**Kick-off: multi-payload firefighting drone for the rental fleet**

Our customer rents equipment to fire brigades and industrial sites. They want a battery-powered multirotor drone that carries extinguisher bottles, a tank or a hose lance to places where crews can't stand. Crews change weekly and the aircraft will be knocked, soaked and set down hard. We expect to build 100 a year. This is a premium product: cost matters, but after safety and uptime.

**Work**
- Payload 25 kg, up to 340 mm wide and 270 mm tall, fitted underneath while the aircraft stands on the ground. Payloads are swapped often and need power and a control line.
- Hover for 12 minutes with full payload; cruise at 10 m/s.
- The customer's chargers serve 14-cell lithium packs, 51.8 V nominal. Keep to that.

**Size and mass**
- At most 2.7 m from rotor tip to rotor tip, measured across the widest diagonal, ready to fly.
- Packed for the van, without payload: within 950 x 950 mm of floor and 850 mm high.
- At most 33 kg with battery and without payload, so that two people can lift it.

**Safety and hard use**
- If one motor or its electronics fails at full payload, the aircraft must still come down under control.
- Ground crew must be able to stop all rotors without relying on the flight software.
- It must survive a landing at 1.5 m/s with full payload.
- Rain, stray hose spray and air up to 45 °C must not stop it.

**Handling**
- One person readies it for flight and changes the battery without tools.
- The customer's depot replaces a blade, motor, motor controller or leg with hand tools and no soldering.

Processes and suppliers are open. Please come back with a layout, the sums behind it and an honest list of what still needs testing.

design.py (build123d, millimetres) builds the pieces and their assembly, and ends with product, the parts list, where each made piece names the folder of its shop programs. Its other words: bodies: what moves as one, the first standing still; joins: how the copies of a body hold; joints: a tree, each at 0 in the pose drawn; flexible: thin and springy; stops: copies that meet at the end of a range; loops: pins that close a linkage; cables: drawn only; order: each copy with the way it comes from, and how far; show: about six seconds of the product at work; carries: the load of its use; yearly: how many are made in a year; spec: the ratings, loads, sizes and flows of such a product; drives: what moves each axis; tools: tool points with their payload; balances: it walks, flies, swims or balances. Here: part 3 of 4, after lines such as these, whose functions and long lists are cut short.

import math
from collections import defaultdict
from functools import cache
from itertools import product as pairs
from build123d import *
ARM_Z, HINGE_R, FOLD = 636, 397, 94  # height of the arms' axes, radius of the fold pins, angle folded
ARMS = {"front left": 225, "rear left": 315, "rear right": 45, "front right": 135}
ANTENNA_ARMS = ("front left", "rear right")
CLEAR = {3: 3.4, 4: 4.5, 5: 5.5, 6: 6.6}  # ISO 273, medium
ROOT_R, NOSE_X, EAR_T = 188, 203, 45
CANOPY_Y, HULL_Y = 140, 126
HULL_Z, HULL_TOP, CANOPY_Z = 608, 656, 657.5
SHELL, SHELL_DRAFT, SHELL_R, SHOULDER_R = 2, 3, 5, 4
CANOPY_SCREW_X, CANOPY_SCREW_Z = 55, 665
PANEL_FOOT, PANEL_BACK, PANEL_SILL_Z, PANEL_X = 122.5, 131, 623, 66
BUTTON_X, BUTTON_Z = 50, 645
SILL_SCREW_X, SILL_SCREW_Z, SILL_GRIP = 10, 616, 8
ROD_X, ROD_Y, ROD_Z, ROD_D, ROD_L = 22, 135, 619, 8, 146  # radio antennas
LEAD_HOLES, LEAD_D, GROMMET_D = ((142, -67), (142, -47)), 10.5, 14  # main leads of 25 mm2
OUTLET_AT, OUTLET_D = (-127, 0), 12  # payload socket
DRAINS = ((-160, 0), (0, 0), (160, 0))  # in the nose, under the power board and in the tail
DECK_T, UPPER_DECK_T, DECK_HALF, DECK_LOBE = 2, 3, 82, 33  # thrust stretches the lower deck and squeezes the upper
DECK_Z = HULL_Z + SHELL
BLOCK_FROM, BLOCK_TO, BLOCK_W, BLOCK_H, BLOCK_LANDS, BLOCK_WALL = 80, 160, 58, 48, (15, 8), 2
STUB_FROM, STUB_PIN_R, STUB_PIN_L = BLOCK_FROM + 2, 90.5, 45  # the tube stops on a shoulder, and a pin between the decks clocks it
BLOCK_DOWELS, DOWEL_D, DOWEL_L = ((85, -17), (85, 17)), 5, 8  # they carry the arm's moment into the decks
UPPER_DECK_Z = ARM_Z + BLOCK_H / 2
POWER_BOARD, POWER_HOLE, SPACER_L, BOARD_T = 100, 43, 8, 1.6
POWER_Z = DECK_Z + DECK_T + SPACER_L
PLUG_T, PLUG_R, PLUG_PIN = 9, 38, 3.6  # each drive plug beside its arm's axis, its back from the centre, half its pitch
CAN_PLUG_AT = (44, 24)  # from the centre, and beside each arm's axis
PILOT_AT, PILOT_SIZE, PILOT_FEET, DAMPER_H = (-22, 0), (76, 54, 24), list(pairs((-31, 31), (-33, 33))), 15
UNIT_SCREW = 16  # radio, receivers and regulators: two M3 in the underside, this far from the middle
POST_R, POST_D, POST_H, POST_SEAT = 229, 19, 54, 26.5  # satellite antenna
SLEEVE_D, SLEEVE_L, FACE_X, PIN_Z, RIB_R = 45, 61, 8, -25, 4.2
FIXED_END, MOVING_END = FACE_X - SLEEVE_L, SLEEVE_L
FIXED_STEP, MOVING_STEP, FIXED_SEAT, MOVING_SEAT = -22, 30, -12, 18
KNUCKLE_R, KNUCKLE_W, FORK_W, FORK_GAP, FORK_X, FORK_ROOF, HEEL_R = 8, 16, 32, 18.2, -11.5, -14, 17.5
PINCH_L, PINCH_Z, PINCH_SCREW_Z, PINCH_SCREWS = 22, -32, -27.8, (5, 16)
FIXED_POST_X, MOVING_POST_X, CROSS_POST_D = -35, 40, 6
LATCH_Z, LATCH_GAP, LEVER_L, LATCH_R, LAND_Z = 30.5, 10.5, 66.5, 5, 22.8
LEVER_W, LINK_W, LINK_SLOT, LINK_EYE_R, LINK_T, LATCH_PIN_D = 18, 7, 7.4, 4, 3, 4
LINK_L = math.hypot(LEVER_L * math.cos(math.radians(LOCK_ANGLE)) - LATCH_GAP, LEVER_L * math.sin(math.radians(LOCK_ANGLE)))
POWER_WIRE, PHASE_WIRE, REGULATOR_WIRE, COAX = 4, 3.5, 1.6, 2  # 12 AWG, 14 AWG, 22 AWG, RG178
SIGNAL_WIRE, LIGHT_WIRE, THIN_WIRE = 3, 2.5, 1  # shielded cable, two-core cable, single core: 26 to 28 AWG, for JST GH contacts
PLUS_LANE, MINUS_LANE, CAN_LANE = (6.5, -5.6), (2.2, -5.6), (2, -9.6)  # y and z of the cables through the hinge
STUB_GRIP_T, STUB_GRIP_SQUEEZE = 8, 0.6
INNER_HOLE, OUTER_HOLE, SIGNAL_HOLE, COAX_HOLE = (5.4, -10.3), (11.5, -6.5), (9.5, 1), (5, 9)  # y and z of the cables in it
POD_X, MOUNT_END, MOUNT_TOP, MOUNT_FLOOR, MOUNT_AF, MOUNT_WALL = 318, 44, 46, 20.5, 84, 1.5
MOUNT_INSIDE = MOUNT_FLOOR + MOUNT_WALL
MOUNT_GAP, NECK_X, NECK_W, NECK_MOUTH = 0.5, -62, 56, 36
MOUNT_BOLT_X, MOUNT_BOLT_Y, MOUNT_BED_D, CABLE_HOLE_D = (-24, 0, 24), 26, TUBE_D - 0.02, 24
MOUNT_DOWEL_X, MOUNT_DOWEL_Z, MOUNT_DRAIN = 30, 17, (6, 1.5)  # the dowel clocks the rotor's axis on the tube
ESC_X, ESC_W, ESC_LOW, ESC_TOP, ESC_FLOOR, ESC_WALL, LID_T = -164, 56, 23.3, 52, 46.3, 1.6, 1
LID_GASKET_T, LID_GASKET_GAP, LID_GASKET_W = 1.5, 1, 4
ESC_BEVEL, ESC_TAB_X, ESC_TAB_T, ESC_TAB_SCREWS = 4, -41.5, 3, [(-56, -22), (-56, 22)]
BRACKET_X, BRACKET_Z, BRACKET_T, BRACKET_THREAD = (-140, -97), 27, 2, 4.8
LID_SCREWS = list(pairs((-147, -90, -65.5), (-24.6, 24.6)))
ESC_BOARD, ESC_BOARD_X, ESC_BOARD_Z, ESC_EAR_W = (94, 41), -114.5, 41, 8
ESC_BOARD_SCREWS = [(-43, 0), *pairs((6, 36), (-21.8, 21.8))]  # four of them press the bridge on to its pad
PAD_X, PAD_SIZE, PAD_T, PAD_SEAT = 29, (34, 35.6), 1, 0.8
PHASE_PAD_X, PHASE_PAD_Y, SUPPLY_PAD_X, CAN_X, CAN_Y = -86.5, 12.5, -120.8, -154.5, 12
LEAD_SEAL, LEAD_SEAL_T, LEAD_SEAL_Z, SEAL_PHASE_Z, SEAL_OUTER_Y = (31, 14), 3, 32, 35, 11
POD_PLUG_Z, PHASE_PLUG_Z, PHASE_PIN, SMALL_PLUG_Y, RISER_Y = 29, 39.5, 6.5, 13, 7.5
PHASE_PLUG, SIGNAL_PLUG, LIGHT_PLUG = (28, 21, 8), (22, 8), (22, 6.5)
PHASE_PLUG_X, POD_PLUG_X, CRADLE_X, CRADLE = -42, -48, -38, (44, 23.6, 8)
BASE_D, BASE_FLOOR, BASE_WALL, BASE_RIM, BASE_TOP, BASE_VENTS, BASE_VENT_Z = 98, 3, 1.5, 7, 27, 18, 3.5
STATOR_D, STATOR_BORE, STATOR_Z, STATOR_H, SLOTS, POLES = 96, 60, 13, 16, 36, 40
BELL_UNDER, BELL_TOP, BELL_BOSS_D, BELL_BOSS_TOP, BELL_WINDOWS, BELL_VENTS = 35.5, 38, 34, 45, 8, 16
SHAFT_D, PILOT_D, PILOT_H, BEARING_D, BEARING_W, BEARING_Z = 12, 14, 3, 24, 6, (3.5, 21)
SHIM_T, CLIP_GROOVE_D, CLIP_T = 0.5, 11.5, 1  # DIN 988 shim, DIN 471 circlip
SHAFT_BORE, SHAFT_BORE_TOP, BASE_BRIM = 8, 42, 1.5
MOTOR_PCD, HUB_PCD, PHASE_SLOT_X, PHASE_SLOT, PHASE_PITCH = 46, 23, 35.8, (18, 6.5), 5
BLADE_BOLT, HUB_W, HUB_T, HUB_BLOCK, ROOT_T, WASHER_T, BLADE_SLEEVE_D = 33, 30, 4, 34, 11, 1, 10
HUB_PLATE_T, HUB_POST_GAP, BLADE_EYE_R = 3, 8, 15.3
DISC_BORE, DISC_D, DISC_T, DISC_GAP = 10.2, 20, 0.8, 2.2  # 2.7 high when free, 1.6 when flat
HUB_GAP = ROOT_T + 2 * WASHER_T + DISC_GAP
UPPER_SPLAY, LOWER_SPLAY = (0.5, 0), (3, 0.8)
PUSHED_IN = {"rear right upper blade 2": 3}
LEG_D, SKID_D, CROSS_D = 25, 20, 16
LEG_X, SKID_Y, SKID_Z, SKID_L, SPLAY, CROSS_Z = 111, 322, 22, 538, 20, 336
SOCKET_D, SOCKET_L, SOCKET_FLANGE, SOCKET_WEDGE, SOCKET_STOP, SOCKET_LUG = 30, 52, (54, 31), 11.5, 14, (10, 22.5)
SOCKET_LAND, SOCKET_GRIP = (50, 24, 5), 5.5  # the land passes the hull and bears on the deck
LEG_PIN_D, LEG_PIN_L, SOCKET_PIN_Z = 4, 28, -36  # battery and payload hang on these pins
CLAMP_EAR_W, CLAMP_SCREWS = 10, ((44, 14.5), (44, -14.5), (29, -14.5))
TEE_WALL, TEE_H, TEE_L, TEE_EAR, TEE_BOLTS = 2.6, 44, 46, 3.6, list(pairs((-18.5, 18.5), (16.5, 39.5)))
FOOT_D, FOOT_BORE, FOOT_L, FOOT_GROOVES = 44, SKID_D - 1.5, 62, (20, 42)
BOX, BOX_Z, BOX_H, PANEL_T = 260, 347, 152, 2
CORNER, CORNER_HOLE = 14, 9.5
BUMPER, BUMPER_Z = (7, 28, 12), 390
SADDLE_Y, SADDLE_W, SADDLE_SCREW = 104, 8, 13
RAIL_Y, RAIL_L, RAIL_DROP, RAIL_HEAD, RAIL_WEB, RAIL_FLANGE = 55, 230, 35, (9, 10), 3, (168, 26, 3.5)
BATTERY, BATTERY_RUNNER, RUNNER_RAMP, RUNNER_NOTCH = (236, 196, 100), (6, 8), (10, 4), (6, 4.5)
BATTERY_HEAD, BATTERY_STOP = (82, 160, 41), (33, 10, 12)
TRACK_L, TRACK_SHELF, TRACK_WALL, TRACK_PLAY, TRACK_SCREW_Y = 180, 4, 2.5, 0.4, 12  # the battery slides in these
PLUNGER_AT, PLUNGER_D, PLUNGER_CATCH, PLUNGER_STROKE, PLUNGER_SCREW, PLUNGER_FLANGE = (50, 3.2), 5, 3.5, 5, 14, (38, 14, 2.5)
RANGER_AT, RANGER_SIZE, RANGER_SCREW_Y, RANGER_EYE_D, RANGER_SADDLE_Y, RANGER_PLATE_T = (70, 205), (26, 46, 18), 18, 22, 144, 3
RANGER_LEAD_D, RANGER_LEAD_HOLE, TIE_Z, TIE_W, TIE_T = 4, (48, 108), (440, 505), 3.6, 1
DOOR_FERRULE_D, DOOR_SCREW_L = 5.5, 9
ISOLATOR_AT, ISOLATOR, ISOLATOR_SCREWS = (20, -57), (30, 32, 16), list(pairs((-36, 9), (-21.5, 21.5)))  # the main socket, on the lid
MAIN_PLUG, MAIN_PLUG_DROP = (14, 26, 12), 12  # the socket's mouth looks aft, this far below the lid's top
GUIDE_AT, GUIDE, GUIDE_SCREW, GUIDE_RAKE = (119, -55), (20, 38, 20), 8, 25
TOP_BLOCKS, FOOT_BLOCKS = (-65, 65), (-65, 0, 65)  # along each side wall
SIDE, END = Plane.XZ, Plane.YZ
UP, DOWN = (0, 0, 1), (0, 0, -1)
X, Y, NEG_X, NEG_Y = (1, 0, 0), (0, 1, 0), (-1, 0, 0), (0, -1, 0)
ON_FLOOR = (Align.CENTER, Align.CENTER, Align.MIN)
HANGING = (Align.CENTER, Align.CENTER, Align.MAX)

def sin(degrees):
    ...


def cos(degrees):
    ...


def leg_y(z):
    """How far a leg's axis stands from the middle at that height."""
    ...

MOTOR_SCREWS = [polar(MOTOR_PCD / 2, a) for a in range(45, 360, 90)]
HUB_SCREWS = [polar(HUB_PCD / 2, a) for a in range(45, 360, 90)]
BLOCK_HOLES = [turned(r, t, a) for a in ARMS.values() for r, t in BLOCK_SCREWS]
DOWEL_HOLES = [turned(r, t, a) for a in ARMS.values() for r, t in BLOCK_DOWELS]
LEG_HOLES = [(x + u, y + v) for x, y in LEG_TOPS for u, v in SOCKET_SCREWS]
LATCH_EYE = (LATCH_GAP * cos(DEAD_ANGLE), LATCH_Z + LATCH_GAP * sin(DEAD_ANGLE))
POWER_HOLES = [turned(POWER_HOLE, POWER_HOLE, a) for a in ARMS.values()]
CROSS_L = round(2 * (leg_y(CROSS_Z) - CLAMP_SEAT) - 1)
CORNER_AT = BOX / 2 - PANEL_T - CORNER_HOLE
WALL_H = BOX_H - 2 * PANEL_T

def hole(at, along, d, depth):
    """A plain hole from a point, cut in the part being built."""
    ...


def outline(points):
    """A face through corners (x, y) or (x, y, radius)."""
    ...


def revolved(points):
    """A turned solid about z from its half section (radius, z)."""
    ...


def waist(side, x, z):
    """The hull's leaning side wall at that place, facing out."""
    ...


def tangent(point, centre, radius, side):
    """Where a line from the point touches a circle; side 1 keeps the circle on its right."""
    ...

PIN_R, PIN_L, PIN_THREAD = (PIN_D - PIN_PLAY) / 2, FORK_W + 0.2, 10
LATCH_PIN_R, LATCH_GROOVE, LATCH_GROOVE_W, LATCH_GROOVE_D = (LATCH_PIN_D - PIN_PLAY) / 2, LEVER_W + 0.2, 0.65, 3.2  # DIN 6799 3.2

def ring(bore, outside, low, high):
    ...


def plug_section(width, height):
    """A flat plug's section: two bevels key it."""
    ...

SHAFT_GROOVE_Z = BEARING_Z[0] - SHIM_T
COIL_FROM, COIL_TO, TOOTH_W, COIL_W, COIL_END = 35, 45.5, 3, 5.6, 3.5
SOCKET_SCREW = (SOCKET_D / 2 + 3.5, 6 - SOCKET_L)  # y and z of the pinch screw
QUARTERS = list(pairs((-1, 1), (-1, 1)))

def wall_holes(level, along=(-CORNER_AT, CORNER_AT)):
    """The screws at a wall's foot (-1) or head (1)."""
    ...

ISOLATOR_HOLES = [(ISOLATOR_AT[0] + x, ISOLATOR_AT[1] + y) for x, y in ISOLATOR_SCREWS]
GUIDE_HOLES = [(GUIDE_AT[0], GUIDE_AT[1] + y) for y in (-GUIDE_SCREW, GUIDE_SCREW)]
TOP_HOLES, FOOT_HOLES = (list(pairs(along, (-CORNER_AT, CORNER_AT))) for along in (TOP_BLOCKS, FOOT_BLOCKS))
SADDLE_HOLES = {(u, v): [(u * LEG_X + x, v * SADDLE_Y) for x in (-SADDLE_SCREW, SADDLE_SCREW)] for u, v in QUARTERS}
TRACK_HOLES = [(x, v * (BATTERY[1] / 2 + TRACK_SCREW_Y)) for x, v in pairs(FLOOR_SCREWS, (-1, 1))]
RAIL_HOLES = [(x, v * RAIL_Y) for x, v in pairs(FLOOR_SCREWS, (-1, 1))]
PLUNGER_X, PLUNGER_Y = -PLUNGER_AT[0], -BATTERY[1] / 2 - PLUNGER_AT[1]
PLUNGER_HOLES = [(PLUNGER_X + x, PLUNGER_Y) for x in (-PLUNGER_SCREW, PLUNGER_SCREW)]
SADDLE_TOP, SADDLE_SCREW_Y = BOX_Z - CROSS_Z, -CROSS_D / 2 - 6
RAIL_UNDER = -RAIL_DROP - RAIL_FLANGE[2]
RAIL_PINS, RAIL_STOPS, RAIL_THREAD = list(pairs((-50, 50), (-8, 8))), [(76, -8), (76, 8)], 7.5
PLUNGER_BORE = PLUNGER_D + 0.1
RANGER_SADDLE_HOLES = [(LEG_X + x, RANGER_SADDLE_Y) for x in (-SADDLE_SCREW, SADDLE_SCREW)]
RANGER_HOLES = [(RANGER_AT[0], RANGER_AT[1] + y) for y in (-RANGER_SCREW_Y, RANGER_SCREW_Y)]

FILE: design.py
@cache
def make_clinch_nut():
    return revolved([(2, -0.9), (2.7, -0.9), (2.7, 0), (3.95, 0), (3.95, 2), (2, 2)])


@cache
def make_disc_springs():
    """Two, back to back, as they sit."""
    bore, rim, middle = DISC_BORE / 2, DISC_D / 2, DISC_GAP / 2
    return revolved([(rim, 0), (rim, DISC_T), (bore + 0.5, middle), (rim, DISC_GAP - DISC_T), (rim, DISC_GAP),
                     (bore, middle + DISC_T), (bore, middle - DISC_T)])


@cache
def make_door_screw():
    """A knurled knob, the ferrule that keeps it in the door, and its thread."""
    r = DOOR_FERRULE_D / 2
    return revolved([(0, -DOOR_SCREW_L), (2, -DOOR_SCREW_L), (2, -PANEL_T), (r, -PANEL_T), (r, 0), (5, 0), (5, 2), (6.5, 2), (6.5, 9, 1), (0, 9)])


@cache
def make_leg_pin():
    """A slotted spring pin as it sits; it is 4.4 across when free."""
    with BuildPart() as part:
        add(ring(LEG_PIN_D - 1.6, LEG_PIN_D + 0.04, -LEG_PIN_L / 2, LEG_PIN_L / 2))
        Box(LEG_PIN_D, 0.4, LEG_PIN_L, align=(Align.MIN, Align.CENTER, Align.CENTER), mode=Mode.SUBTRACT)
    return part.part


@cache
def make_cross_post():
    with BuildPart() as part:
        Cylinder((CROSS_POST_D - 0.05) / 2, SLEEVE_D)
        for side in (-1, 1):
            hole((0, 0, side * SLEEVE_D / 2), (0, 0, -side), 4, 10)
    return part.part


@cache
def make_button():
    with BuildPart() as part:
        add(revolved([(0, -14), (4.75, -14), (4.75, -4), (3.5, -4), (3.5, 3), (2, 3), (2, 8), (0, 8)]))
        with Locations((-2, 0, -14), (2, 0, -14)):
            Box(2, 0.6, 5.1, align=HANGING)
    return part.part


@cache
def make_damper():
    with BuildPart() as part:
        Cylinder(5, DAMPER_H, align=ON_FLOOR)
        hole((0, 0, 0), UP, 3, 4.6)
        hole((0, 0, DAMPER_H), DOWN, 3, 4.6)
    return part.part


@cache
def make_grommet(bore):
    r = GROMMET_D / 2
    return revolved([(bore / 2, -1.5), (r + 2, -1.5, 0.7), (r + 2, 0), (r, 0), (r, SHELL), (r + 2, SHELL),
                     (r + 2, SHELL + 1.5, 0.7), (bore / 2, SHELL + 1.5)])


@cache
def make_drain_valve():
    """A duckbill in a grommet lets water out and no spray in; its flat lips are drawn round"""
    r = GROMMET_D / 2
    return revolved([(1, -10), (1.8, -10), (r - 1, -1.5), (r + 2, -1.5), (r + 2, 0), (r, 0), (r, SHELL), (r + 1.5, SHELL),
                     (r + 1.5, SHELL + 0.6), (r - 2, SHELL + 0.6), (r - 2, -1.5)])


@cache
def make_oval_grommet():
    """Shuts the slot in the motor's base round the three phase leads."""
    length, width = PHASE_SLOT
    with BuildPart() as part:
        for z, wider, height in ((-1, 1.8, 1), (0, 0, BASE_BRIM), (BASE_BRIM, 1.8, 1)):
            with BuildSketch(Plane.XY.offset(z)):
                SlotOverall(length + wider, width + wider, rotation=90)
                with GridLocations(0, PHASE_PITCH, 1, 3):
                    Circle(PHASE_WIRE / 2, mode=Mode.SUBTRACT)
            extrude(amount=height)
    return part.part


@cache
def make_cable_tie():
    """Round a leg, which runs along z, and the sensor's lead, which lies on its +x side."""
    with BuildSketch() as bundle:
        Circle(LEG_D / 2)
        Polygon(*[tangent((LEG_D / 2 + RANGER_LEAD_D + 1, 0), (0, 0), LEG_D / 2, side) for side in (-1, 1)],
                (LEG_D / 2 + RANGER_LEAD_D + 1, 0), align=None)
        fillet(bundle.vertices().sort_by(Axis.X)[-1], RANGER_LEAD_D / 2)
    with BuildPart() as part:
        with BuildSketch():
            offset(bundle.sketch, TIE_T)
            add(bundle.sketch, mode=Mode.SUBTRACT)
        extrude(amount=TIE_W / 2, both=True)
    return part.part


@cache
def make_bumper():
    with BuildPart() as part:
        Box(*BUMPER, align=ON_FLOOR)
        fillet(part.faces().sort_by(Axis.Z)[-1].edges().filter_by(Axis.X), 3)
    return part.part


@cache
def make_plunger_body():
    """z = 0 is the face of its flange; the spring inside isn't drawn"""
    with BuildPart() as part:
        with BuildSketch():
            SlotOverall(*PLUNGER_FLANGE[:2])
            with Locations((-PLUNGER_SCREW, 0), (PLUNGER_SCREW, 0)):
                Circle(CLEAR[3] / 2, mode=Mode.SUBTRACT)
        extrude(amount=-PLUNGER_FLANGE[2])
        Cylinder(6, 16, align=HANGING)
        hole((0, 0, 0), DOWN, PLUNGER_BORE, 16)
        hole((0, 0, -3), DOWN, 8.2, 3 + PLUNGER_STROKE)
    return part.part


@cache
def make_plunger_pin():
    """The pin with its collar and knob, as it catches."""
    r, tip = PLUNGER_D / 2, PANEL_T + TRACK_SHELF + PLUNGER_CATCH
    return revolved([(0, tip), (r - 0.5, tip), (r, tip - 0.5), (r, -3), (4, -3), (4, -6), (r, -6), (r, -16), (5.5, -16), (5.5, -21, 2),
                     (9, -23, 1), (9, -28, 2), (0, -28)])


# ================================================================ bought units
PILOT_FLANGE = 2


@cache
def make_flight_controller():
    length, width, height = PILOT_SIZE
    with BuildPart() as part:
        with BuildSketch():
            RectangleRounded(length, length, 5)
            with Locations(*PILOT_FEET):
                Circle(CLEAR[3] / 2, mode=Mode.SUBTRACT)
        extrude(amount=PILOT_FLANGE)
        with BuildSketch():
            RectangleRounded(length, width, 4)
        extrude(amount=height)
        with Locations((-8, 0, height)):
            with GridLocations(0, 5, 1, 9):
                Box(length - 16, 2.5, 4, align=HANGING, mode=Mode.SUBTRACT)
    return part.part


UNIT_SIZES = {"Radio": (44, 32, 16), "Satellite receiver": (44, 32, 13), "Stop receiver": (42, 24, 14), "Regulator": (42, 24, 14)}


@cache
def make_unit(name):
    """A cased module with two tapped holes in its underside."""
    length, width, height = UNIT_SIZES[name]
    with BuildPart() as part:
        with BuildSketch():
            RectangleRounded(length, width, 3)
        extrude(amount=height)
        with Locations((0, 0, height)):
            with GridLocations(0, 4, 1, width // 4 - 2):
                Box(length - 8, 2, 2, align=HANGING, mode=Mode.SUBTRACT)
        for x in (-UNIT_SCREW, UNIT_SCREW):
            hole((x, 0, 0), UP, 3, 6)
    return part.part


@cache
def make_height_sensor():
    with BuildPart() as part:
        with BuildSketch():
            RectangleRounded(*RANGER_SIZE[:2], 4)
        extrude(amount=RANGER_SIZE[2])
        Cylinder(RANGER_EYE_D / 2 - 0.5, RANGER_PLATE_T, align=HANGING)
        for y in (-RANGER_SCREW_Y, RANGER_SCREW_Y):
            hole((0, y, 0), UP, 3, 6)
    return part.part


@cache
def make_payload_socket():
    """z = 0 is its collar, which lies under the hull."""
    return revolved([(0, -3), (4.2, -3), (4.2, -10), (6, -10), (6, -3), (8.5, -3), (8.5, 0), (6, 0), (6, 9), (0, 9)])


@cache
def make_satellite_antenna():
    r = POST_D / 2
    return revolved([(0, -6), (3, -6), (3, 0), (r + 0.5, 0), (r + 0.5, 4), (r - 0.7, 5), (r - 0.7, 15), (r, 15.5), (r, 18), (r - 0.4, 18.5),
                     (r - 0.4, POST_H, 1.5), (0, POST_H)])


@cache
def make_radio_antenna():
    """Its stud passes the hull's wall along z; the rod hangs plumb from the elbow."""
    reach = ROD_Y - abs(waist(1, 0, ROD_Z).origin.Y)
    with BuildPart() as part:
        Cylinder(3, 8, align=HANGING)
        Cylinder(ROD_D / 2 - 0.3, reach, align=ON_FLOOR)
        with Locations(Plane((0, 0, reach), z_dir=(0, -cos(SHELL_DRAFT), sin(SHELL_DRAFT)))):
            add(revolved([(0, -4), (ROD_D / 2, -4, 1.5), (ROD_D / 2, 30), (ROD_D / 2 - 0.6, ROD_L, 2.5), (0, ROD_L)]))
    return part.part


BATTERY_Z, RUNNER_NOSE = BOX_Z + PANEL_T + TRACK_SHELF, BATTERY_STOP[0] / 2 - LEG_X


@cache
def make_battery():
    """A slide-in pack. The metal runner along each side has a ramp, which lifts over the latch's pin, and a notch for it. The rear
    face has the handle and, on the head, the power button, which a finger reaches through the door's upper triangle."""
    (length, width, height), (out, high), (ramp, rise), (notch, deep) = BATTERY, BATTERY_RUNNER, RUNNER_RAMP, RUNNER_NOTCH
    with BuildPart() as part:
        Box(*BATTERY, align=ON_FLOOR)
        with Locations((length / 2, 0, height)):
            Box(*BATTERY_HEAD, align=(Align.MAX, Align.CENTER, Align.MIN))
        fillet(part.edges().filter_by(Axis.X), 5)
        with BuildSketch() as runner:
            add(outline([(RUNNER_NOSE, high), (RUNNER_NOSE, rise), (RUNNER_NOSE + ramp, 0), (length / 2 - 5, 0), (length / 2 - 5, high)]))
            with Locations((PLUNGER_X, 0)):
                Rectangle(notch, 2 * deep, mode=Mode.SUBTRACT)
        extrude(SIDE * runner.sketch, width / 2 + out, both=True)
        with Locations((length / 2, 0, 36)):
            Box(36, 100, 44, mode=Mode.SUBTRACT)
            Box(8, 110, 12)
        with Locations(facing((length / 2, 0, height + 19), X)):
            Cylinder(6, 4, align=ON_FLOOR)
    return part.part


@cache
def make_battery_socket():
    """The main leads leave its hood on the lid; below the lid the pack's plug runs into its mouth, where the contacts float."""
    (length, width, height), (deep, wide, high) = ISOLATOR, MAIN_PLUG
    (front, _), *_, (back, beside) = ISOLATOR_SCREWS
    with BuildPart() as part:
        with BuildSketch():  # the long foot spreads the push of mating over the lid
            with Locations(((front + back) / 2, 0)):
                RectangleRounded(back - front + 12, 2 * beside + 10, 3)
        extrude(amount=7)
        with BuildSketch(Plane.XY.offset(height)):
            RectangleRounded(length, width, 3)
        extrude(amount=-height - MAIN_PLUG_DROP - high / 2 - 3)
        with Locations((length / 2, 0, -MAIN_PLUG_DROP)):
            Box(2 * deep, wide, high, mode=Mode.SUBTRACT)
        for x, y in ISOLATOR_SCREWS:
            hole((x, y, 0), UP, 3, 7)
    return part.part


@cache
def make_battery_plug():
    """Stands out of the front of the pack's head; its tapered nose finds the socket."""
    deep, wide, high = MAIN_PLUG
    with BuildPart() as part:
        with Locations((BATTERY[0] / 2 - BATTERY_HEAD[0], ISOLATOR_AT[1], BOX_Z + BOX_H - MAIN_PLUG_DROP - BATTERY_Z)):
            Box(deep, wide + 0.04, high, align=(Align.MAX, Align.CENTER, Align.CENTER))
        chamfer(part.faces().sort_by(Axis.X)[0].edges(), 2.5)
    return part.part


DRIVE_PLUG = (26, 15.6, 8.2)


@cache
def make_flat_plug(length, width, height):
    """A keyed socket with its plug pushed in, lying along x."""
    with BuildPart() as part:
        extrude(END * Pos(0, height / 2) * plug_section(width, height), length, dir=(1, 0, 0))
        with Locations((length - 9, 0, height)):
            Box(0.6, width, 1, mode=Mode.SUBTRACT)
    return part.part


@cache
def make_round_plug(length, d):
    """A sealed, keyed socket with its plug pushed in, along z."""
    r, seam = d / 2, length - 9
    return revolved([(0, 0), (r - 1, 0), (r, 2), (r, seam), (r - 0.4, seam + 0.3), (r, seam + 0.6), (r, length - 2), (r - 1, length), (0, length)])


# ================================================================ where every copy stands, and the order in which it gets there
places, bodies = defaultdict(list), defaultdict(list, frame=[])
joins, joints, stops, loops, drives, cables, order = [], [], [], [], [], [], []
WORLD, FLIP = Location(), Rot(180, 0, 0)


def point(frame, at=(0, 0, 0)):
    return [round(v, 3) for v in (frame * Pos(*at)).position]


def heading(frame, way):
    return [round(v, 6) for v in ((frame * Pos(*way)).position - frame.position).normalized()]


def facing(at, way):
    """A place whose z points that way."""
    return Plane(at, z_dir=way).location


def put(steps, piece, spots, way=UP, travel=30, body="frame", **more):
    """Sets copies of a piece; each comes from that way in its own coordinates. Gives the name, or the names of several."""
    names, moves = [], defaultdict(list)
    for spot in spots if isinstance(spots, list) else [spots]:
        places[piece].append(spot)
        names.append(f"{piece}-{len(places[piece])}")
        moves[tuple(heading(spot, way))].append(names[-1])
    bodies[body] += names
    steps += [{"put": some, "from": list(move), "travel": travel, **more} for move, some in moves.items()]
    return names if isinstance(spots, list) else names[0]


def put_unit(steps, parts, spot, way, travel, **more):
    """The parts (piece, body) of one bought unit, in one step."""
    names = [put([], piece, spot, body=body) for piece, body in parts]
    steps.append({"put": names, "from": heading(spot, way), "travel": travel, **more})
    return names


def put_group(steps, name, inner, frame, way, travel):
    steps += [{"group": name, "steps": inner}, {"put": ["@" + name], "from": heading(frame, way), "travel": travel}]


def screws(steps, piece, frame, spots, z, way=UP, body="frame"):
    """Screws whose heads bear at height z of the frame and look that way."""
    return put(steps, piece, [frame * facing((x, y, z), way) for x, y in spots], travel=int(piece.rpartition("x")[2]) + 2, body=body)


def hinge(name, on, moves, frame, axis, **more):
    joints.append({"name": name, "type": "hinge", "on": on, "moves": moves, "at": point(frame), "axis": heading(frame, axis), **more})


def run(body, frame, bends, radius):
    """Points of a cable along straights through these corners, with round bends."""
    spots = [Vector(p) for p in bends]
    ways = [(b - a).normalized() for a, b in zip(spots, spots[1:])]
    marks = [(spots[0], ways[0])]
    for corner, before, after in zip(spots[1:], ways, ways[1:]):
        cut = radius * math.tan(math.radians(before.get_angle(after)) / 2)
        marks += [(corner - before * cut, before), (corner + after * cut, after)]
    marks.append((spots[-1], ways[-1]))
    marks = [m for m, following in zip(marks, marks[1:]) if (m[0] - following[0]).length > 1] + marks[-1:]
    return [[body, point(frame, at), heading(frame, way)] for at, way in marks]


def cable(d, colour, *runs):
    cables.append({"d": d, "finish": colour + " rubber", "through": [mark for marks in runs for mark in marks]})


def wire(d, colour, bends, frame=WORLD, body="frame"):
    cable(d, colour, run(body, frame, bends, 3.3 * d))


def twin_lead(d, bends, apart, frame=WORLD, body="frame"):
    """A red and a black wire side by side."""
    for colour, side in (("red", 0.5), ("black", -0.5)):
        wire(d, colour, [Vector(p) + Vector(apart) * side for p in bends], frame, body)


def leg_frame(x, side, z):
    """On a leg's axis at that height: z up the leg, y inboard."""
    return Pos(x, side * leg_y(z), z) * Rot(0, 0, 90 + 90 * side) * Rot(-SPLAY, 0, 0)


def saddle_frame(x, y):
    return Pos(x, y, CROSS_Z) * Rot(90, 0, 0)


def pinch_saddle(saddle, cross, x, y):
    put(order, "Cap screw M3x10", saddle_frame(x, y) * facing((5, SADDLE_SCREW_Y, 0), X), travel=12)
    joins.append([saddle, cross, "clamp"])


WALLS = [(piece, Pos(0, 0, BOX_Z + BOX_H / 2) * Rot(0, 0, a) * Pos(0, PANEL_T - BOX / 2, 0) * Rot(90, 0, 0))
         for piece, a in (("Side wall", 0), ("Side wall", 180), ("End wall", 270), ("Box door", 90))]


def door_corners(level):
    """The two corners of the box at the door's foot (-1) or head (1)."""
    inside = BOX / 2 - PANEL_T
    return [Plane((inside, v * inside, BOX_Z + (BOX_H + level * WALL_H) / 2), x_dir=NEG_X,
                  z_dir=(0, -v, 0) if v == level else (0, 0, -level)).location for v in (-1, 1)]


def build_battery_latch():
    """An indexing plunger, whose pin passes floor and track and springs into the runner's notch; the knob draws it down."""
    name, at = "battery latch", Pos(PLUNGER_X, PLUNGER_Y, BOX_Z)
    body, pin = put_unit(order, [("Plunger body", "frame"), ("Plunger pin", name)], at, DOWN, 15)
    screws(order, "Button screw M3x8", WORLD, PLUNGER_HOLES, BOX_Z - PLUNGER_FLANGE[2], DOWN)
    joints.append({"name": name, "type": "slide", "on": "frame", "moves": name, "at": point(at), "axis": list(DOWN),
                   "range": [0, PLUNGER_STROKE], "holds_by": [body, pin]})
    stops.extend({"joint": name, "at": end, "between": [pin, body]} for end in (0, PLUNGER_STROKE))
    return pin


def build_box():
    floor_at, lid_at = Pos(0, 0, BOX_Z), Pos(0, 0, BOX_Z + BOX_H - PANEL_T)
    put(order, "Box floor", floor_at)
    saddles = {(u, v): put(order, "Saddle", saddle_frame(u * LEG_X, v * SADDLE_Y), NEG_Y) for u, v in QUARTERS}
    for side in (-1, 1):
        screws(order, "Button screw M3x8", floor_at, SADDLE_HOLES[1, side], PANEL_T)
        put(order, "Battery stop", floor_at * Pos(-LEG_X, side * SADDLE_Y, PANEL_T))
        screws(order, "Cap screw M3x20", floor_at, SADDLE_HOLES[-1, side], PANEL_T + BATTERY_STOP[2])
        rail_at = floor_at * Pos(0, side * RAIL_Y, 0)
        rail = put(order, "Payload rail", rail_at, DOWN)
        for dowel in put(order, "Dowel", [rail_at * Pos(x, y, RAIL_UNDER) for x, y in RAIL_STOPS], DOWN, 10):
            joins.append([dowel, rail, "press"])
    screws(order, "Button screw M4x8", floor_at, RAIL_HOLES, PANEL_T)
    inside, corner_holes = BOX / 2 - PANEL_T, [(u * CORNER_AT, v * CORNER_AT) for u, v in QUARTERS]
    put(order, "Corner block", [floor_at * Rot(0, 0, a) * Pos(-inside, -inside, PANEL_T) for a in (0, 270)])
    order.append({"put": put([], "Door block", door_corners(-1)), "from": UP, "travel": 30})
    put(order, "Battery track", [floor_at * Rot(0, 0, a) * Pos(0, BATTERY[1] / 2, PANEL_T) for a in (0, 180)])
    put(order, "Corner block", [floor_at * Rot(0, 0, a) * Pos(x - CORNER_HOLE, -inside, PANEL_T) for a, x in pairs((0, 180), FOOT_BLOCKS)])
    screws(order, "Button screw M3x6", floor_at, corner_holes + FOOT_HOLES + TRACK_HOLES, 0, DOWN)
    latch = build_battery_latch()
    for piece, at in WALLS[:-1]:
        put(order, piece, at)
        screws(order, "Button screw M3x6", at, wall_holes(-1) + (wall_holes(-1, FOOT_BLOCKS) if piece == "Side wall" else []), PANEL_T)
    for wall, side in (("Side wall-1", -1), ("Side wall-2", 1)):  # at the front corners
        bumper_at = Plane((BUMPER[0] / 2 - inside, side * BOX / 2, BUMPER_Z), x_dir=X, z_dir=(0, side, 0)).location
        joins.append([put(order, "Bumper", bumper_at, UP, 10), wall, "glue"])
    steps = []
    put(steps, "Box lid", lid_at)
    put(steps, "Corner block", [lid_at * Rot(0, 0, a) * FLIP * Pos(-inside, -inside, 0) for a in (0, 90)])
    steps.append({"put": put([], "Door block", door_corners(1)), "from": DOWN, "travel": 30})
    put(steps, "Corner block", [lid_at * Rot(0, 0, a) * FLIP * Pos(x - CORNER_HOLE, -inside, 0) for a, x in pairs((0, 180), TOP_BLOCKS)])
    screws(steps, "Button screw M3x6", lid_at, corner_holes + TOP_HOLES, PANEL_T)
    socket = put(steps, "Battery socket", lid_at * Pos(*ISOLATOR_AT, PANEL_T))
    screws(steps, "Button screw M3x8", lid_at, ISOLATOR_HOLES, 0, DOWN)
    put(steps, "Lead guide", lid_at * Pos(*GUIDE_AT, PANEL_T))
    screws(steps, "Button screw M3x10", lid_at, GUIDE_HOLES, 0, DOWN)  # heads below, to clear the battery
    put(steps, "Lock nut M3", [lid_at * Pos(x, y, 2 * PANEL_T) for x, y in GUIDE_HOLES], travel=8)
    put_group(order, "lid", steps, WORLD, UP, 30)
    for piece, at in WALLS[:-1]:
        screws(order, "Button screw M3x6", at, wall_holes(1) + (wall_holes(1, TOP_BLOCKS) if piece == "Side wall" else []), PANEL_T)
    return saddles, socket, latch


def load_battery(socket, latch):
    """It slides in through the door like a drawer, without tools: the last 13 mm mate the plug, the runners land on their stops and
    the latch clicks in. The door is a second barrier."""
    _, plug = put_unit(order, [("Battery", "frame"), ("Battery plug", "frame")], Pos(0, 0, BATTERY_Z), X, BOX,
                       aside={latch: [0, 0, -PLUNGER_STROKE]})
    joins.append([plug, socket, "press"])  # the sprung contacts grip it
    piece, at = WALLS[-1]
    put(order, piece, at)
    put(order, "Door screw", [at * Pos(x, y, PANEL_T) for x, y in wall_holes(-1) + wall_holes(1)], travel=DOOR_SCREW_L + 2)


def build_legs(saddles):
    legs = {}
    for end in (-1, 1):
        x = end * LEG_X
        cross = put(order, "Cross tube", Pos(x, -CROSS_L / 2, CROSS_Z) * Rot(0, 0, 90), X, CROSS_L)
        for side in (-1, 1):
            pinch_saddle(saddles[end, side], cross, x, side * SADDLE_Y)
        if end > 0:  # the height sensor's saddle goes on before the leg's clamp
            pinch_saddle(put(order, "Saddle", saddle_frame(x, RANGER_SADDLE_Y), DOWN, 55), cross, x, RANGER_SADDLE_Y)
        for side in (-1, 1):
            at, top = leg_frame(x, side, CROSS_Z) * Rot(0, 0, 90), leg_frame(x, side, HULL_Z)
            clamp = put(order, "Leg clamp", at, (-cos(SPLAY), 0, -sin(SPLAY)), 35)
            legs[end, side] = leg = put(order, "Leg", top * Pos(0, 0, -SOCKET_STOP) * Rot(0, 90, 0), NEG_X, 340)
            pinching = put([], "Cap screw M3x10", [at * Rot(0, -SPLAY, 0) * facing((along, CLAMP_EAR_W / 2, off), Y)
                                                   for along, off in CLAMP_SCREWS])
            order.append({"put": pinching, "path": [[30 * v for v in heading(at, Y)], [0, side * 150, 0]]})
            socket = put(order, "Leg socket", top, UP, 45)
            put(order, "Cap screw M3x10", top * facing((-SOCKET_LUG[0] / 2, *SOCKET_SCREW), NEG_X), travel=12)
            for fitting, pin_at in ((clamp, at * facing((0, 0, 0), (0, end * side, 0))), (socket, top * facing((0, 0, SOCKET_PIN_Z), X))):
                joins.append([put(order, "Leg pin", pin_at, UP, 32), fitting, "press"])
            joins.extend([[clamp, cross, "clamp"], [clamp, leg, "clamp"], [socket, leg, "clamp"]])
    return legs


def build_height_sensor(leg):
    """Its beam passes 194 mm from the middle: clear of a load 380 wide and of any length, and of leg and skid."""
    steps, plate_at = [], Pos(0, 0, BOX_Z)
    put(steps, "Sensor bracket", plate_at)
    put(steps, "Height sensor", plate_at * Pos(*RANGER_AT, RANGER_PLATE_T))
    screws(steps, "Button screw M3x8", plate_at, RANGER_HOLES, 0, DOWN)
    order.extend([{"group": "height sensor", "steps": steps},  # it comes in from the side, between the legs
                  {"put": ["@height sensor"], "path": [[0, 0, 10], [-60, 0, 0], [0, 150, 0]]}])
    screws(order, "Button screw M3x8", plate_at, RANGER_SADDLE_HOLES, RANGER_PLATE_T)
    ties = put([], "Cable tie", [leg_frame(LEG_X, 1, z) for z in TIE_Z])
    order.append({"put": ties, "in_place": "tied"})
    joins.extend([tie, leg, "tie"] for tie in ties)


def build_skids(legs):
    for side, name in ((-1, "left skid"), (1, "right skid")):
        steps, tees = [], {end: leg_frame(end * LEG_X, side, SKID_Z) * Rot(90, 0, 0) for end in (-1, 1)}
        skid = put(steps, "Skid", Pos(-SKID_L / 2, side * SKID_Y, SKID_Z))
        for end, at in tees.items():
            tee = put(steps, "Skid tee", at, (-end * side, 0, 0), SKID_L / 2 - LEG_X + TEE_L)
            foot = put(steps, "Foot", facing((end * (SKID_L / 2 - FOOT_L), side * SKID_Y, SKID_Z), (end, 0, 0)), UP, FOOT_L + 5)
            joins.extend([[tee, skid, "clamp"], [tee, legs[end, side], "clamp"], [foot, skid, "press"]])
        put_group(order, name, steps, tees[1], NEG_Y, TEE_H)
        for at in tees.values():
            screws(order, "Cap screw M3x12", at, TEE_BOLTS, TEE_EAR)
            put(order, "Lock nut M3", [at * facing((x, y, -TEE_EAR), DOWN) for x, y in TEE_BOLTS], travel=8)


def build_hull():
    steps = []
    hull = put(steps, "Hull", WORLD)
    deck_steps, deck_at = [], Pos(0, 0, DECK_Z)
    deck = put(deck_steps, "Lower deck", deck_at)
    for spacer in put(deck_steps, "Board spacer", [deck_at * Pos(x, y, 0) for x, y in POWER_HOLES], DOWN, 12):
        joins.append([spacer, deck, "press"])
    for nut in put(deck_steps, "Clinch nut M4", [deck_at * Pos(x, y, DECK_T) for x, y in LEG_HOLES], UP, 8):
        joins.append([nut, deck, "press"])
    blocks = put(deck_steps, "Root block", [Rot(0, 0, a) * Pos(0, 0, ARM_Z) for a in ARMS.values()], UP, 30)
    for z, way in ((DECK_Z, DOWN), (UPPER_DECK_Z + UPPER_DECK_T, UP)):
        dowels = put(deck_steps, "Dowel", [facing((x, y, z), way) * Pos(0, 0, -DOWEL_L) for x, y in DOWEL_HOLES], UP, 10)
        joins.extend([dowel, blocks[k // len(BLOCK_DOWELS)], "press"] for k, dowel in enumerate(dowels))
    screws(deck_steps, "Button screw M4x10", WORLD, BLOCK_HOLES, DECK_Z, DOWN)
    put_group(steps, "centre frame", deck_steps, WORLD, UP, 60)
    joins.append([deck, hull, "glue"])  # elastic polyurethane, as the shell grows more with heat than the deck
    wall_r = ROOT_R - SHELL - (HULL_TOP - ARM_Z) * math.tan(math.radians(SHELL_DRAFT))
    seal_at = Plane((wall_r, 0, ARM_Z), x_dir=NEG_Y, z_dir=(-cos(SHELL_DRAFT), 0, sin(SHELL_DRAFT))).location
    for seal in put(steps, "Stub seal", [Rot(0, 0, a) * seal_at for a in ARMS.values()], Y, 60):
        joins.append([seal, hull, "glue"])
    put(steps, "Payload socket", Pos(*OUTLET_AT, HULL_Z), DOWN, 12)
    put(steps, "Socket nut", Pos(*OUTLET_AT, DECK_Z), UP, 12)
    for piece, spots in (("Grommet", LEAD_HOLES), ("Sensor grommet", [RANGER_LEAD_HOLE]), ("Drain valve", DRAINS)):
        put(steps, piece, [Pos(x, y, HULL_Z) for x, y in spots], DOWN, 8)
    for side, piece in ((-1, "Left panel"), (1, "Right panel")):
        inner = []
        panel = put(inner, piece, WORLD)
        for x in (-CANOPY_SCREW_X, CANOPY_SCREW_X):
            joins.append([put(inner, "Insert M3", facing((x, side * (CANOPY_Y - SHELL - 0.8), CANOPY_SCREW_Z), (0, side, 0)), UP, 8),
                          panel, "press"])
        button_at = facing((-side * BUTTON_X, side * PANEL_BACK, BUTTON_Z), (0, side, 0))
        put(inner, "Button" if side < 0 else "Stop button", button_at, DOWN, 14)
        put(inner, "Button nut", button_at, UP, 12)
        put_group(steps, piece.lower(), inner, WORLD, (0, side, 0), 30)
        joins.append([panel, hull, "glue"])
        sill = waist(side, SILL_SCREW_X, SILL_SCREW_Z).location
        put(steps, "Cap screw M3x16", sill * Pos(0, 0, SILL_GRIP), travel=24)
        put(steps, "Lock nut M3", sill * Pos(0, 0, -SHELL) * FLIP, travel=7)
        wall = waist(side, -ROD_X, ROD_Z).location
        put(steps, "Radio antenna", wall, UP, 30)
        put(steps, "Antenna nut", wall * Pos(0, 0, -SHELL) * FLIP, UP, 8)
    put_group(order, "hull", steps, WORLD, UP, 150)
    for side in (-1, 1):
        from_below = put([], "Cap screw M4x12", [facing((x, y, HULL_Z - SOCKET_GRIP), DOWN) for x, y in LEG_HOLES if side * y > 0])
        order.append({"put": from_below, "path": [[0, 0, -45], [0, side * 250, 0]]})
    steps = []
    board = put(steps, "Power board", Pos(0, 0, POWER_Z) * Rot(0, 0, 45))
    for plug in put(steps, "Drive plug", [Rot(0, 0, a) * Pos(PLUG_R, t, POWER_Z + BOARD_T) for a in ARMS.values()
                                          for t in (-PLUG_T, PLUG_T)]):
        joins.append([plug, board, "solder"])
    put_group(order, "power board", steps, WORLD, UP, 60)
    screws(order, "Button screw M3x6", WORLD, POWER_HOLES, POWER_Z + BOARD_T)
    return hull, blocks


def pin_sleeve(steps, frame, end, way, post_x, body):
    """The cross post and the pinch screws of a hinge half."""
    put(steps, "Cross post", frame * facing((post_x, 0, 0), Y), UP, SLEEVE_D + 2, body)
    put(steps, "Button screw M4x8", [frame * facing((post_x, side * SLEEVE_D / 2, 0), (0, side, 0)) for side in (-1, 1)],
        travel=10, body=body)
    put(steps, "Cap screw M3x16", [frame * facing((end + way * x, KNUCKLE_W / 2, PINCH_SCREW_Z), Y) for x in PINCH_SCREWS],
        travel=18, body=body)


def build_stub(name, block):
    root = Rot(0, 0, ARMS[name]) * Pos(0, 0, ARM_Z)
    stub = root * Pos(HINGE_R, 0, 0)
    pipe = put(order, "Stub tube", root * Pos(STUB_FROM, 0, 0), X, 115)  # etched and primed where it is bonded
    joins.append([put(order, "Stub pin", root * Pos(STUB_PIN_R, 0, -STUB_PIN_L / 2), UP, BLOCK_H), block, "press"])
    grip = put(order, "Antenna grip" if name in ANTENNA_ARMS else "Stub grip", root * END.offset(BLOCK_FROM).location, DOWN, STUB_GRIP_T + 2)
    joins.append([grip, pipe, "press"])
    fairing = put(order, "Antenna fairing" if name in ANTENNA_ARMS else "Stub fairing", root, X, 200)
    if name in ANTENNA_ARMS:
        joins.append([put(order, "Insert M6", root * Pos(POST_R, 0, POST_SEAT), UP, 10), fairing, "press"])
        put(order, "Satellite antenna", root * Pos(POST_R, 0, POST_SEAT), UP, 10)
    fixed = put(order, "Fixed hinge", stub, X, 45)
    pin_sleeve(order, stub, FIXED_END, 1, FIXED_POST_X, "frame")
    joins.extend([[pipe, block, "glue"], [fairing, pipe, "glue"], [fixed, pipe, "clamp"]])
    return stub, fixed

def build_controller(steps, name, at, arm):
    """Its leads are drawn through the seal and soldered, and the board is coated, before the lid goes on; it is then a sealed unit."""
    inner, board_at, lid_z = [], at * Pos(ESC_BOARD_X, 0, ESC_BOARD_Z) * FLIP, ESC_LOW - LID_GASKET_GAP - LID_T
    housing = put(inner, "Controller housing", at, body=arm)
    joins.append([put(inner, "Thermal pad", board_at * Pos(PAD_X, 0, -PAD_SEAT), body=arm), housing, "glue"])
    put(inner, "Controller board", board_at, body=arm)
    screws(inner, "Cap screw M3x5", board_at, ESC_BOARD_SCREWS, BOARD_T, body=arm)
    joins.append([put(inner, "Lead seal", at * END.offset(NECK_X - LEAD_SEAL_T).location, UP, 30, arm), housing, "press"])
    put(inner, "Lid gasket", at * Pos(0, 0, ESC_LOW - (LID_GASKET_GAP + LID_GASKET_T) / 2), DOWN, body=arm)
    put(inner, "Controller lid", at * Pos(0, 0, lid_z), DOWN, body=arm)
    screws(inner, "Button screw M3x8", at, LID_SCREWS, lid_z, DOWN, arm)
    put_group(steps, name + " controller", inner, at, UP, 30)
    screws(steps, "Button screw M3x8", at, ESC_TAB_SCREWS, MOUNT_TOP + ESC_TAB_T, body=arm)


def build_plugs(steps, name, at, arm, mount):
    """Supply, phases, signal and light; the lower controller's light socket has a blind plug."""
    inner = []
    cradle = put(inner, "Plug cradle", at * END.offset(CRADLE_X).location, body=arm)
    plugs = [put(inner, "Supply plug", at * Pos(POD_PLUG_X, 0, POD_PLUG_Z - DRIVE_PLUG[2] / 2), X, 20, arm),
             put(inner, "Phase plug", at * Pos(PHASE_PLUG_X, 0, PHASE_PLUG_Z - PHASE_PLUG[2] / 2), X, 20, arm),
             *[put(inner, piece, at * facing((POD_PLUG_X, side * SMALL_PLUG_Y, POD_PLUG_Z), X), UP, 20, arm)
               for piece, side in (("Signal plug", 1), ("Light plug", -1))]]
    joins.extend([[cradle, mount, "glue"], *[[plug, cradle, "press"] for plug in plugs]])
    put_group(steps, name + " plugs", inner, at, UP, 30)


def build_motor(steps, name, at, arm):
    """No press force passes the balls. The shaft goes through the upper bearing while a tube in the empty lower seat backs its inner
    ring. The lower bearing follows, pushed on both rings; a post backs the shaft, and pins through the bell's windows the base."""
    inner, bell_steps, lower_bearing, rotor = [], [], [], name + " rotor"
    base = put(inner, "Motor base", at, body=arm)
    put(inner, "Oval grommet", at * Pos(PHASE_SLOT_X, 0, 0), DOWN, 8, arm)
    races = [put_unit(stage, [("Bearing outer ring", arm), ("Bearing inner ring", rotor)], at * Pos(0, 0, z), way, 12)
             for stage, z, way in zip((lower_bearing, inner), BEARING_Z, (DOWN, UP))]
    core, _ = put_unit(inner, [("Stator core", arm), ("Stator winding", arm)], at, UP, 25)
    bell = put(bell_steps, "Motor bell", at, body=rotor)
    shaft = put(bell_steps, "Motor shaft", at, UP, 50, rotor)
    steel = put(bell_steps, "Flux ring", at, DOWN, 35, rotor)
    magnets = put(bell_steps, "Magnet ring", at, DOWN, 35, rotor)
    put_group(inner, name + " bell", bell_steps, at, UP, 40)
    inner += lower_bearing
    put(inner, "Shim", at * Pos(0, 0, SHAFT_GROOVE_Z), DOWN, 6, rotor)
    clip = put(inner, "Circlip", at * Pos(0, 0, SHAFT_GROOVE_Z - CLIP_T), DOWN, 6, rotor)
    joins.extend([[core, base, "glue"], [shaft, bell, "press"], [steel, bell, "glue"], [magnets, steel, "glue"], [clip, shaft, "snap"]])
    for outer, bore in races:
        joins.extend([[outer, base, "press"], [bore, shaft, "press"]])  # the shaft is a push fit, between nose and circlip
    put_group(steps, name + " motor", inner, at, UP, 20)
    put(steps, "Cap screw M4x10", [at * Pos(x, y, BASE_FLOOR) for x, y in MOTOR_SCREWS], travel=45, body=arm)
    # 0.095 N m an ampere: 30 A lasting, 80 A for three seconds. Hover at 54 kg takes 2.7 N m and 2,900 rpm; the controller's
    # limit of 4,200 rpm takes 6 N m and lifts twice that weight
    drives.append({"joint": rotor, "by": [core, magnets], "rated": 2.9, "peak": 7.6, "speed": 25200})
    return rotor


# a blade meets the hub's block this far past the fold
BLADE_STOP = math.degrees(math.acos(HUB_W / 2 / math.hypot(BLADE_BOLT - HUB_BLOCK / 2,
                                                           HUB_W / 2)) - math.atan2(HUB_W / 2, BLADE_BOLT - HUB_BLOCK / 2))
BLADE_Z = MOUNT_TOP + BELL_BOSS_TOP + HUB_T + WASHER_T + ROOT_T / 2
spread, spin = {}, {}


def build_propeller(name, pod, level, hand, raised):
    """level: 1 upper, -1 lower; hand: 1 anticlockwise seen from above."""
    steps, rotor = [], name + " rotor"
    at = pod * (WORLD if level > 0 else FLIP) * Pos(0, 0, MOUNT_TOP + BELL_BOSS_TOP) * Rot(0, 0, 90)
    bolts = [(-BLADE_BOLT, 0), (BLADE_BOLT, 0)]
    hub = put(steps, "Hub", at, body=rotor)
    put(steps, "Blade sleeve", [at * Pos(x, y, HUB_T) for x, y in bolts], body=rotor)
    for side in (-1, 1):
        blade_name = f"{name} blade {(3 + side) // 2}"
        splay = (UPPER_SPLAY if level > 0 else LOWER_SPLAY)[side != hand] - PUSHED_IN.get(blade_name, 0)
        pivot = pod * Pos(0, side * BLADE_BOLT, level * BLADE_Z)
        washer_at = pivot * (WORLD if level > 0 else FLIP)
        put(steps, "Blade washer", washer_at * Pos(0, 0, -ROOT_T / 2 - WASHER_T), body=rotor)
        blade = put(steps, "Blade CCW" if hand > 0 else "Blade CW", pivot * Rot(0, 0, 180 - side * splay), (0, 0, level), body=blade_name)
        washer = put(steps, "Blade washer", washer_at * Pos(0, 0, ROOT_T / 2), body=rotor)
        put(steps, "Disc springs", washer_at * Pos(0, 0, ROOT_T / 2 + WASHER_T), body=rotor)
        swing = [round(-BLADE_STOP - splay, 1), round(180 + BLADE_STOP - splay, 1)]
        hinge(blade_name, rotor, blade_name, pivot, (0, 0, -side), range=swing, after={k: v for k, v in raised.items() if k != blade_name},
              holds_by=[washer, blade])
        stops.extend({"joint": blade_name, "at": end, "between": [blade, hub]} for end in swing)
        spread[blade_name] = 90 - splay
    put(steps, "Hub plate", at * Pos(0, 0, HUB_T + HUB_GAP), body=rotor)
    screws(steps, "Button screw M5x30", at, bolts, HUB_T + HUB_GAP + HUB_PLATE_T, body=rotor)
    put(steps, "Lock nut M5", [at * facing((x, y, 0), DOWN) for x, y in bolts], travel=10, body=rotor)
    put_group(order, name + " propeller", steps, at, UP, 12)
    screws(order, "Button screw M4x30", at, HUB_SCREWS, HUB_T + HUB_GAP + HUB_PLATE_T, body=rotor)
    spin[rotor] = hand * 1440


def build_latch(name, stub, arm_at, arm):
    """A toggle: the lever on the stub, and the link that pushes the arm's lug home."""
    eye_at = arm_at * Pos(LATCH_EYE[0], 0, LATCH_EYE[1])
    eye = (stub.inverse() * eye_at).position
    reach = math.hypot(eye.X, eye.Z - LATCH_Z)
    angle = math.degrees(math.atan2(eye.Z - LATCH_Z, eye.X) + math.acos((LEVER_L ** 2 + reach ** 2 - LINK_L ** 2) / (2 * LEVER_L * reach)))
    lever_at = stub * Pos(0, 0, LATCH_Z) * Rot(0, -angle, 0)
    link_at = stub * Pos(eye) * Rot(0, -math.degrees(math.atan2(LATCH_Z + LEVER_L * sin(angle) - eye.Z, LEVER_L * cos(angle) - eye.X)), 0)
    lever, link, knee_at = name + " lever", name + " link", lever_at * Pos(LEVER_L, 0, 0)

    def pin(at, body):
        put(order, "Latch pin", at * Rot(-90, 0, 0) * Pos(0, 0, LEVER_W / 2), UP, 24, body)
        clip = put(order, "Latch clip", at * Rot(-90, 0, 0) * Pos(0, 0, LEVER_W / 2 - LATCH_GROOVE - 0.62), NEG_X, 8, body)
        joins.append([clip, f"Latch pin-{len(places['Latch pin'])}", "snap"])

    steps = []
    bar = put(steps, "Latch link", link_at, body=link)
    joins.append([put(steps, "Link eye", link_at * Pos(LINK_L, 0, 0), X, 8, link), bar, "glue"])  # thread locker, once its length is set
    put_group(order, link, steps, link_at, DOWN, 15)
    pin(eye_at, arm)
    put(order, "Latch lever", lever_at, UP, 20, lever)
    pin(lever_at, lever)
    pin(knee_at, lever)
    # lever and link follow the arm; the thumb takes them the last 16 degrees through dead centre, on to the lug
    hinge(lever, "frame", lever, lever_at, NEG_Y)
    hinge(link, arm, link, link_at, Y)
    loops.append({"between": [lever, link], "at": point(knee_at), "axis": heading(knee_at, Y)})


def jog(start, end):
    """The corners of a cable that steps aside between two points, and runs along x at both."""
    step = (end[0] - start[0]) / 4
    return [start, (start[0] + step, *start[1:]), (end[0] - step, *end[1:]), end]


def wire_drive(name, stub, arm_at, pod, arm, level):
    """Supply and signal from the power board through stub, hinge and tube to the plugs in one pedestal, and on to its controller;
    the phases from there through their plug to the stator. At the hinge an arm's six cables lie in one braided sleeve"""
    at = pod * (WORLD if level > 0 else FLIP)
    board, plug_end, seal_in = ESC_BOARD_Z - BOARD_T, PLUG_R + DRIVE_PLUG[0] - HINGE_R, NECK_X - LEAD_SEAL_T
    deck, grip = POWER_Z + BOARD_T - ARM_Z, BLOCK_FROM - HINGE_R

    def harness(d, colour, stub_run, lane, riser_y, plug):
        y, z, bend = -level * lane[0], lane[1], 3.3 * d
        rise = [(-40, riser_y, 2.6), (0, riser_y, 2.6), (0, riser_y, POD_PLUG_Z), *jog((-bend, riser_y, POD_PLUG_Z), plug)[1:]]
        cable(d, colour, run("frame", stub, [*stub_run, (grip + 30, *stub_run[-1][1:]), (grip + 110, y, z), (-4, y, z)], bend),
              run(arm, arm_at, [(4, y, z), (70, y, z)], bend), run(arm, at, rise, bend))

    for colour, pole, lane in (("red", 1, PLUS_LANE), ("black", -1, MINUS_LANE)):
        t, y = pole * PLUG_PIN - level * PLUG_T, -pole * PLUG_PIN
        start = (plug_end, t, deck + DRIVE_PLUG[2] / 2)
        to_grip = [start] if abs(t) < PLUG_T else jog(start, (grip, -level * OUTER_HOLE[0], OUTER_HOLE[1]))[:-1]
        harness(POWER_WIRE, colour, to_grip, lane, y, (POD_PLUG_X + DRIVE_PLUG[0], y, POD_PLUG_Z))
        wire(POWER_WIRE, colour, [(POD_PLUG_X, y, POD_PLUG_Z), *jog((PHASE_PAD_X - 4, y, POD_PLUG_Z),
                                                                    (SUPPLY_PAD_X, y, board - POWER_WIRE / 2))[1:]], at, arm)
    x, t = CAN_PLUG_AT[0] - HINGE_R, -level * CAN_PLUG_AT[1]
    harness(SIGNAL_WIRE, "grey", [(x, t, deck + 2), (x + 12, t, deck + 11), (x + 26, -level * SIGNAL_HOLE[0], SIGNAL_HOLE[1])],
            CAN_LANE, RISER_Y, (POD_PLUG_X + SIGNAL_PLUG[0], SMALL_PLUG_Y, POD_PLUG_Z))
    for d, side in ((SIGNAL_WIRE, 1), (LIGHT_WIRE, -1)):
        y, low = side * SEAL_OUTER_Y, ESC_LOW + d / 2 + 0.1  # it passes between the capacitors and the lid
        wire(d, "grey", [*jog((POD_PLUG_X, side * SMALL_PLUG_Y, POD_PLUG_Z), (NECK_X, y, POD_PLUG_Z))[:-1],
                         *jog((seal_in, y, POD_PLUG_Z), (PHASE_PAD_X - 10, y, low))[1:-1], (CAN_X + 6, side * CAN_Y, low),
                         (CAN_X, side * CAN_Y, board - 7)], at, arm)
    for k, colour in zip((-1, 0, 1), ("blue", "yellow", "orange")):
        y, pin, slot_y, under = k * SEAL_OUTER_Y, k * PHASE_PIN, k * PHASE_PITCH, MOUNT_TOP - 1 - 3.3 * PHASE_WIRE
        wire(PHASE_WIRE, colour, [(PHASE_PAD_X, y, board - PHASE_WIRE / 2), (PHASE_PAD_X + 8, y, SEAL_PHASE_Z),
                                  *jog((NECK_X, y, SEAL_PHASE_Z), (PHASE_PLUG_X, pin, PHASE_PLUG_Z))[1:]], at, arm)
        wire(PHASE_WIRE, colour, [*jog((PHASE_PLUG_X + PHASE_PLUG[0], pin, PHASE_PLUG_Z), (PHASE_SLOT_X - 14, slot_y, under))[:-1],
                                  (PHASE_SLOT_X, slot_y, under), (PHASE_SLOT_X, slot_y, MOUNT_TOP + STATOR_Z - COIL_END - 0.5)], at, arm)
    if level > 0:
        wire(LIGHT_WIRE, "grey", [*jog((POD_PLUG_X + LIGHT_PLUG[0], -SMALL_PLUG_Y, POD_PLUG_Z), (-9, -RISER_Y, POD_PLUG_Z))[:-1],
                                  (0, -RISER_Y, POD_PLUG_Z), (0, -RISER_Y, 0), (30, 0, 0), (MOUNT_END + 2 - BOARD_T, 0, 0)], at, arm)


def build_arm(name, stub, fixed):
    steps, arm, fold = [], name + " arm", name + " fold"
    cleared = {blade: angle for blade, angle in PUSHED_IN.items() if blade.startswith(name)}
    raised, pin_at = {**cleared, fold: FOLD}, stub * Pos(0, 0, PIN_Z)
    arm_at = pin_at * Rot(0, FOLD, 0) * Pos(0, 0, -PIN_Z)
    pod = arm_at * Pos(POD_X, 0, 0)
    levels = {name + " upper": (1, pod), name + " lower": (-1, pod * FLIP)}
    pipe = put(steps, "Arm tube", arm_at * Pos(MOVING_SEAT, 0, 0), body=arm)
    joins.append([put(steps, "Cable grip", arm_at * END.offset(MOVING_SEAT).location, DOWN, 8, arm), pipe, "press"])
    moving = put(steps, "Moving hinge", arm_at, NEG_X, 48, arm)
    pin_sleeve(steps, arm_at, MOVING_END, -1, MOVING_POST_X, arm)
    for bush in put(steps, "Hinge bush", [arm_at * facing((0, side * KNUCKLE_W / 2, PIN_Z), (0, side, 0)) for side in (-1, 1)],
                    UP, 10, arm):
        joins.append([bush, moving, "press"])
    mounts = {}
    for drive, (_, at) in levels.items():
        inner = []
        mounts[drive] = put(inner, "Motor mount", at, body=arm)
        dowel = put(inner, "Dowel", at * Pos(MOUNT_DOWEL_X, 0, MOUNT_DOWEL_Z), DOWN, 10, arm)
        joins.extend([[dowel, mounts[drive], "press"], [mounts[drive], pipe, "clamp"]])
        put_group(steps, drive + " mount", inner, at, UP, 30)
    for _, at in levels.values():
        screws(steps, "Cap screw M4x30", at, [(x, MOUNT_BOLT_Y) for x in MOUNT_BOLT_X], MOUNT_INSIDE, body=arm)
    cap_at = pod * facing((MOUNT_END, 0, 0), X)
    cap = put(steps, "Light cap", cap_at, UP, 12, arm)
    lamp = put(steps, "Light board", cap_at * Pos(0, 0, 2 - BOARD_T), UP, 10, arm)
    lens = put(steps, "Lens", cap_at * Pos(0, 0, 2), UP, 10, arm)
    joins.extend([[moving, pipe, "clamp"], [cap, pipe, "glue"], [lamp, cap, "glue"], [lens, cap, "glue"]])
    for drive, (_, at) in levels.items():
        build_plugs(steps, drive, at, arm, mounts[drive])
        build_controller(steps, drive, at, arm)
    for side in (-1, 1):
        at = pod * Pos(sum(BRACKET_X) / 2, side * ESC_W / 2, 0) * Rot(-90 * side, 0, 0)
        put(steps, "Side bracket", at, body=arm)
        screws(steps, "Bright screw M3x6", at, [(u * (BRACKET_X[1] - BRACKET_X[0]) / 2, v * BRACKET_Z) for u, v in QUARTERS],
               BRACKET_T, body=arm)
    # raised and lowered by hand; at the top the toggle holds it
    hinge(fold, "frame", arm, pin_at, NEG_Y, range=[0, FOLD], holds_by="hand", **({"after": cleared} if cleared else {}))
    stops.extend({"joint": fold, "at": end, "between": [moving, fixed]} for end in (0, FOLD))
    for drive, (level, at) in levels.items():
        rotor = build_motor(steps, drive, at * Pos(0, 0, MOUNT_TOP), arm)
        hinge(rotor, arm, rotor, pod * Pos(0, 0, level * (MOUNT_TOP + STATOR_Z)), UP, after=raised)
        wire_drive(drive, stub, arm_at, pod, arm, level)
    put_group(order, arm, steps, WORLD, DOWN, 30)
    put(order, "Hinge pin", pin_at * facing((0, FORK_W / 2, 0), Y), UP, FORK_W + 4)
    put(order, "Button screw M5x8", pin_at * facing((0, FORK_W / 2 - PIN_L, 0), NEG_Y), travel=10)
    build_latch(name, stub, arm_at, arm)
    return [(drive, pod, level, level * (1 if name in ANTENNA_ARMS else -1), raised) for drive, (level, _) in levels.items()]
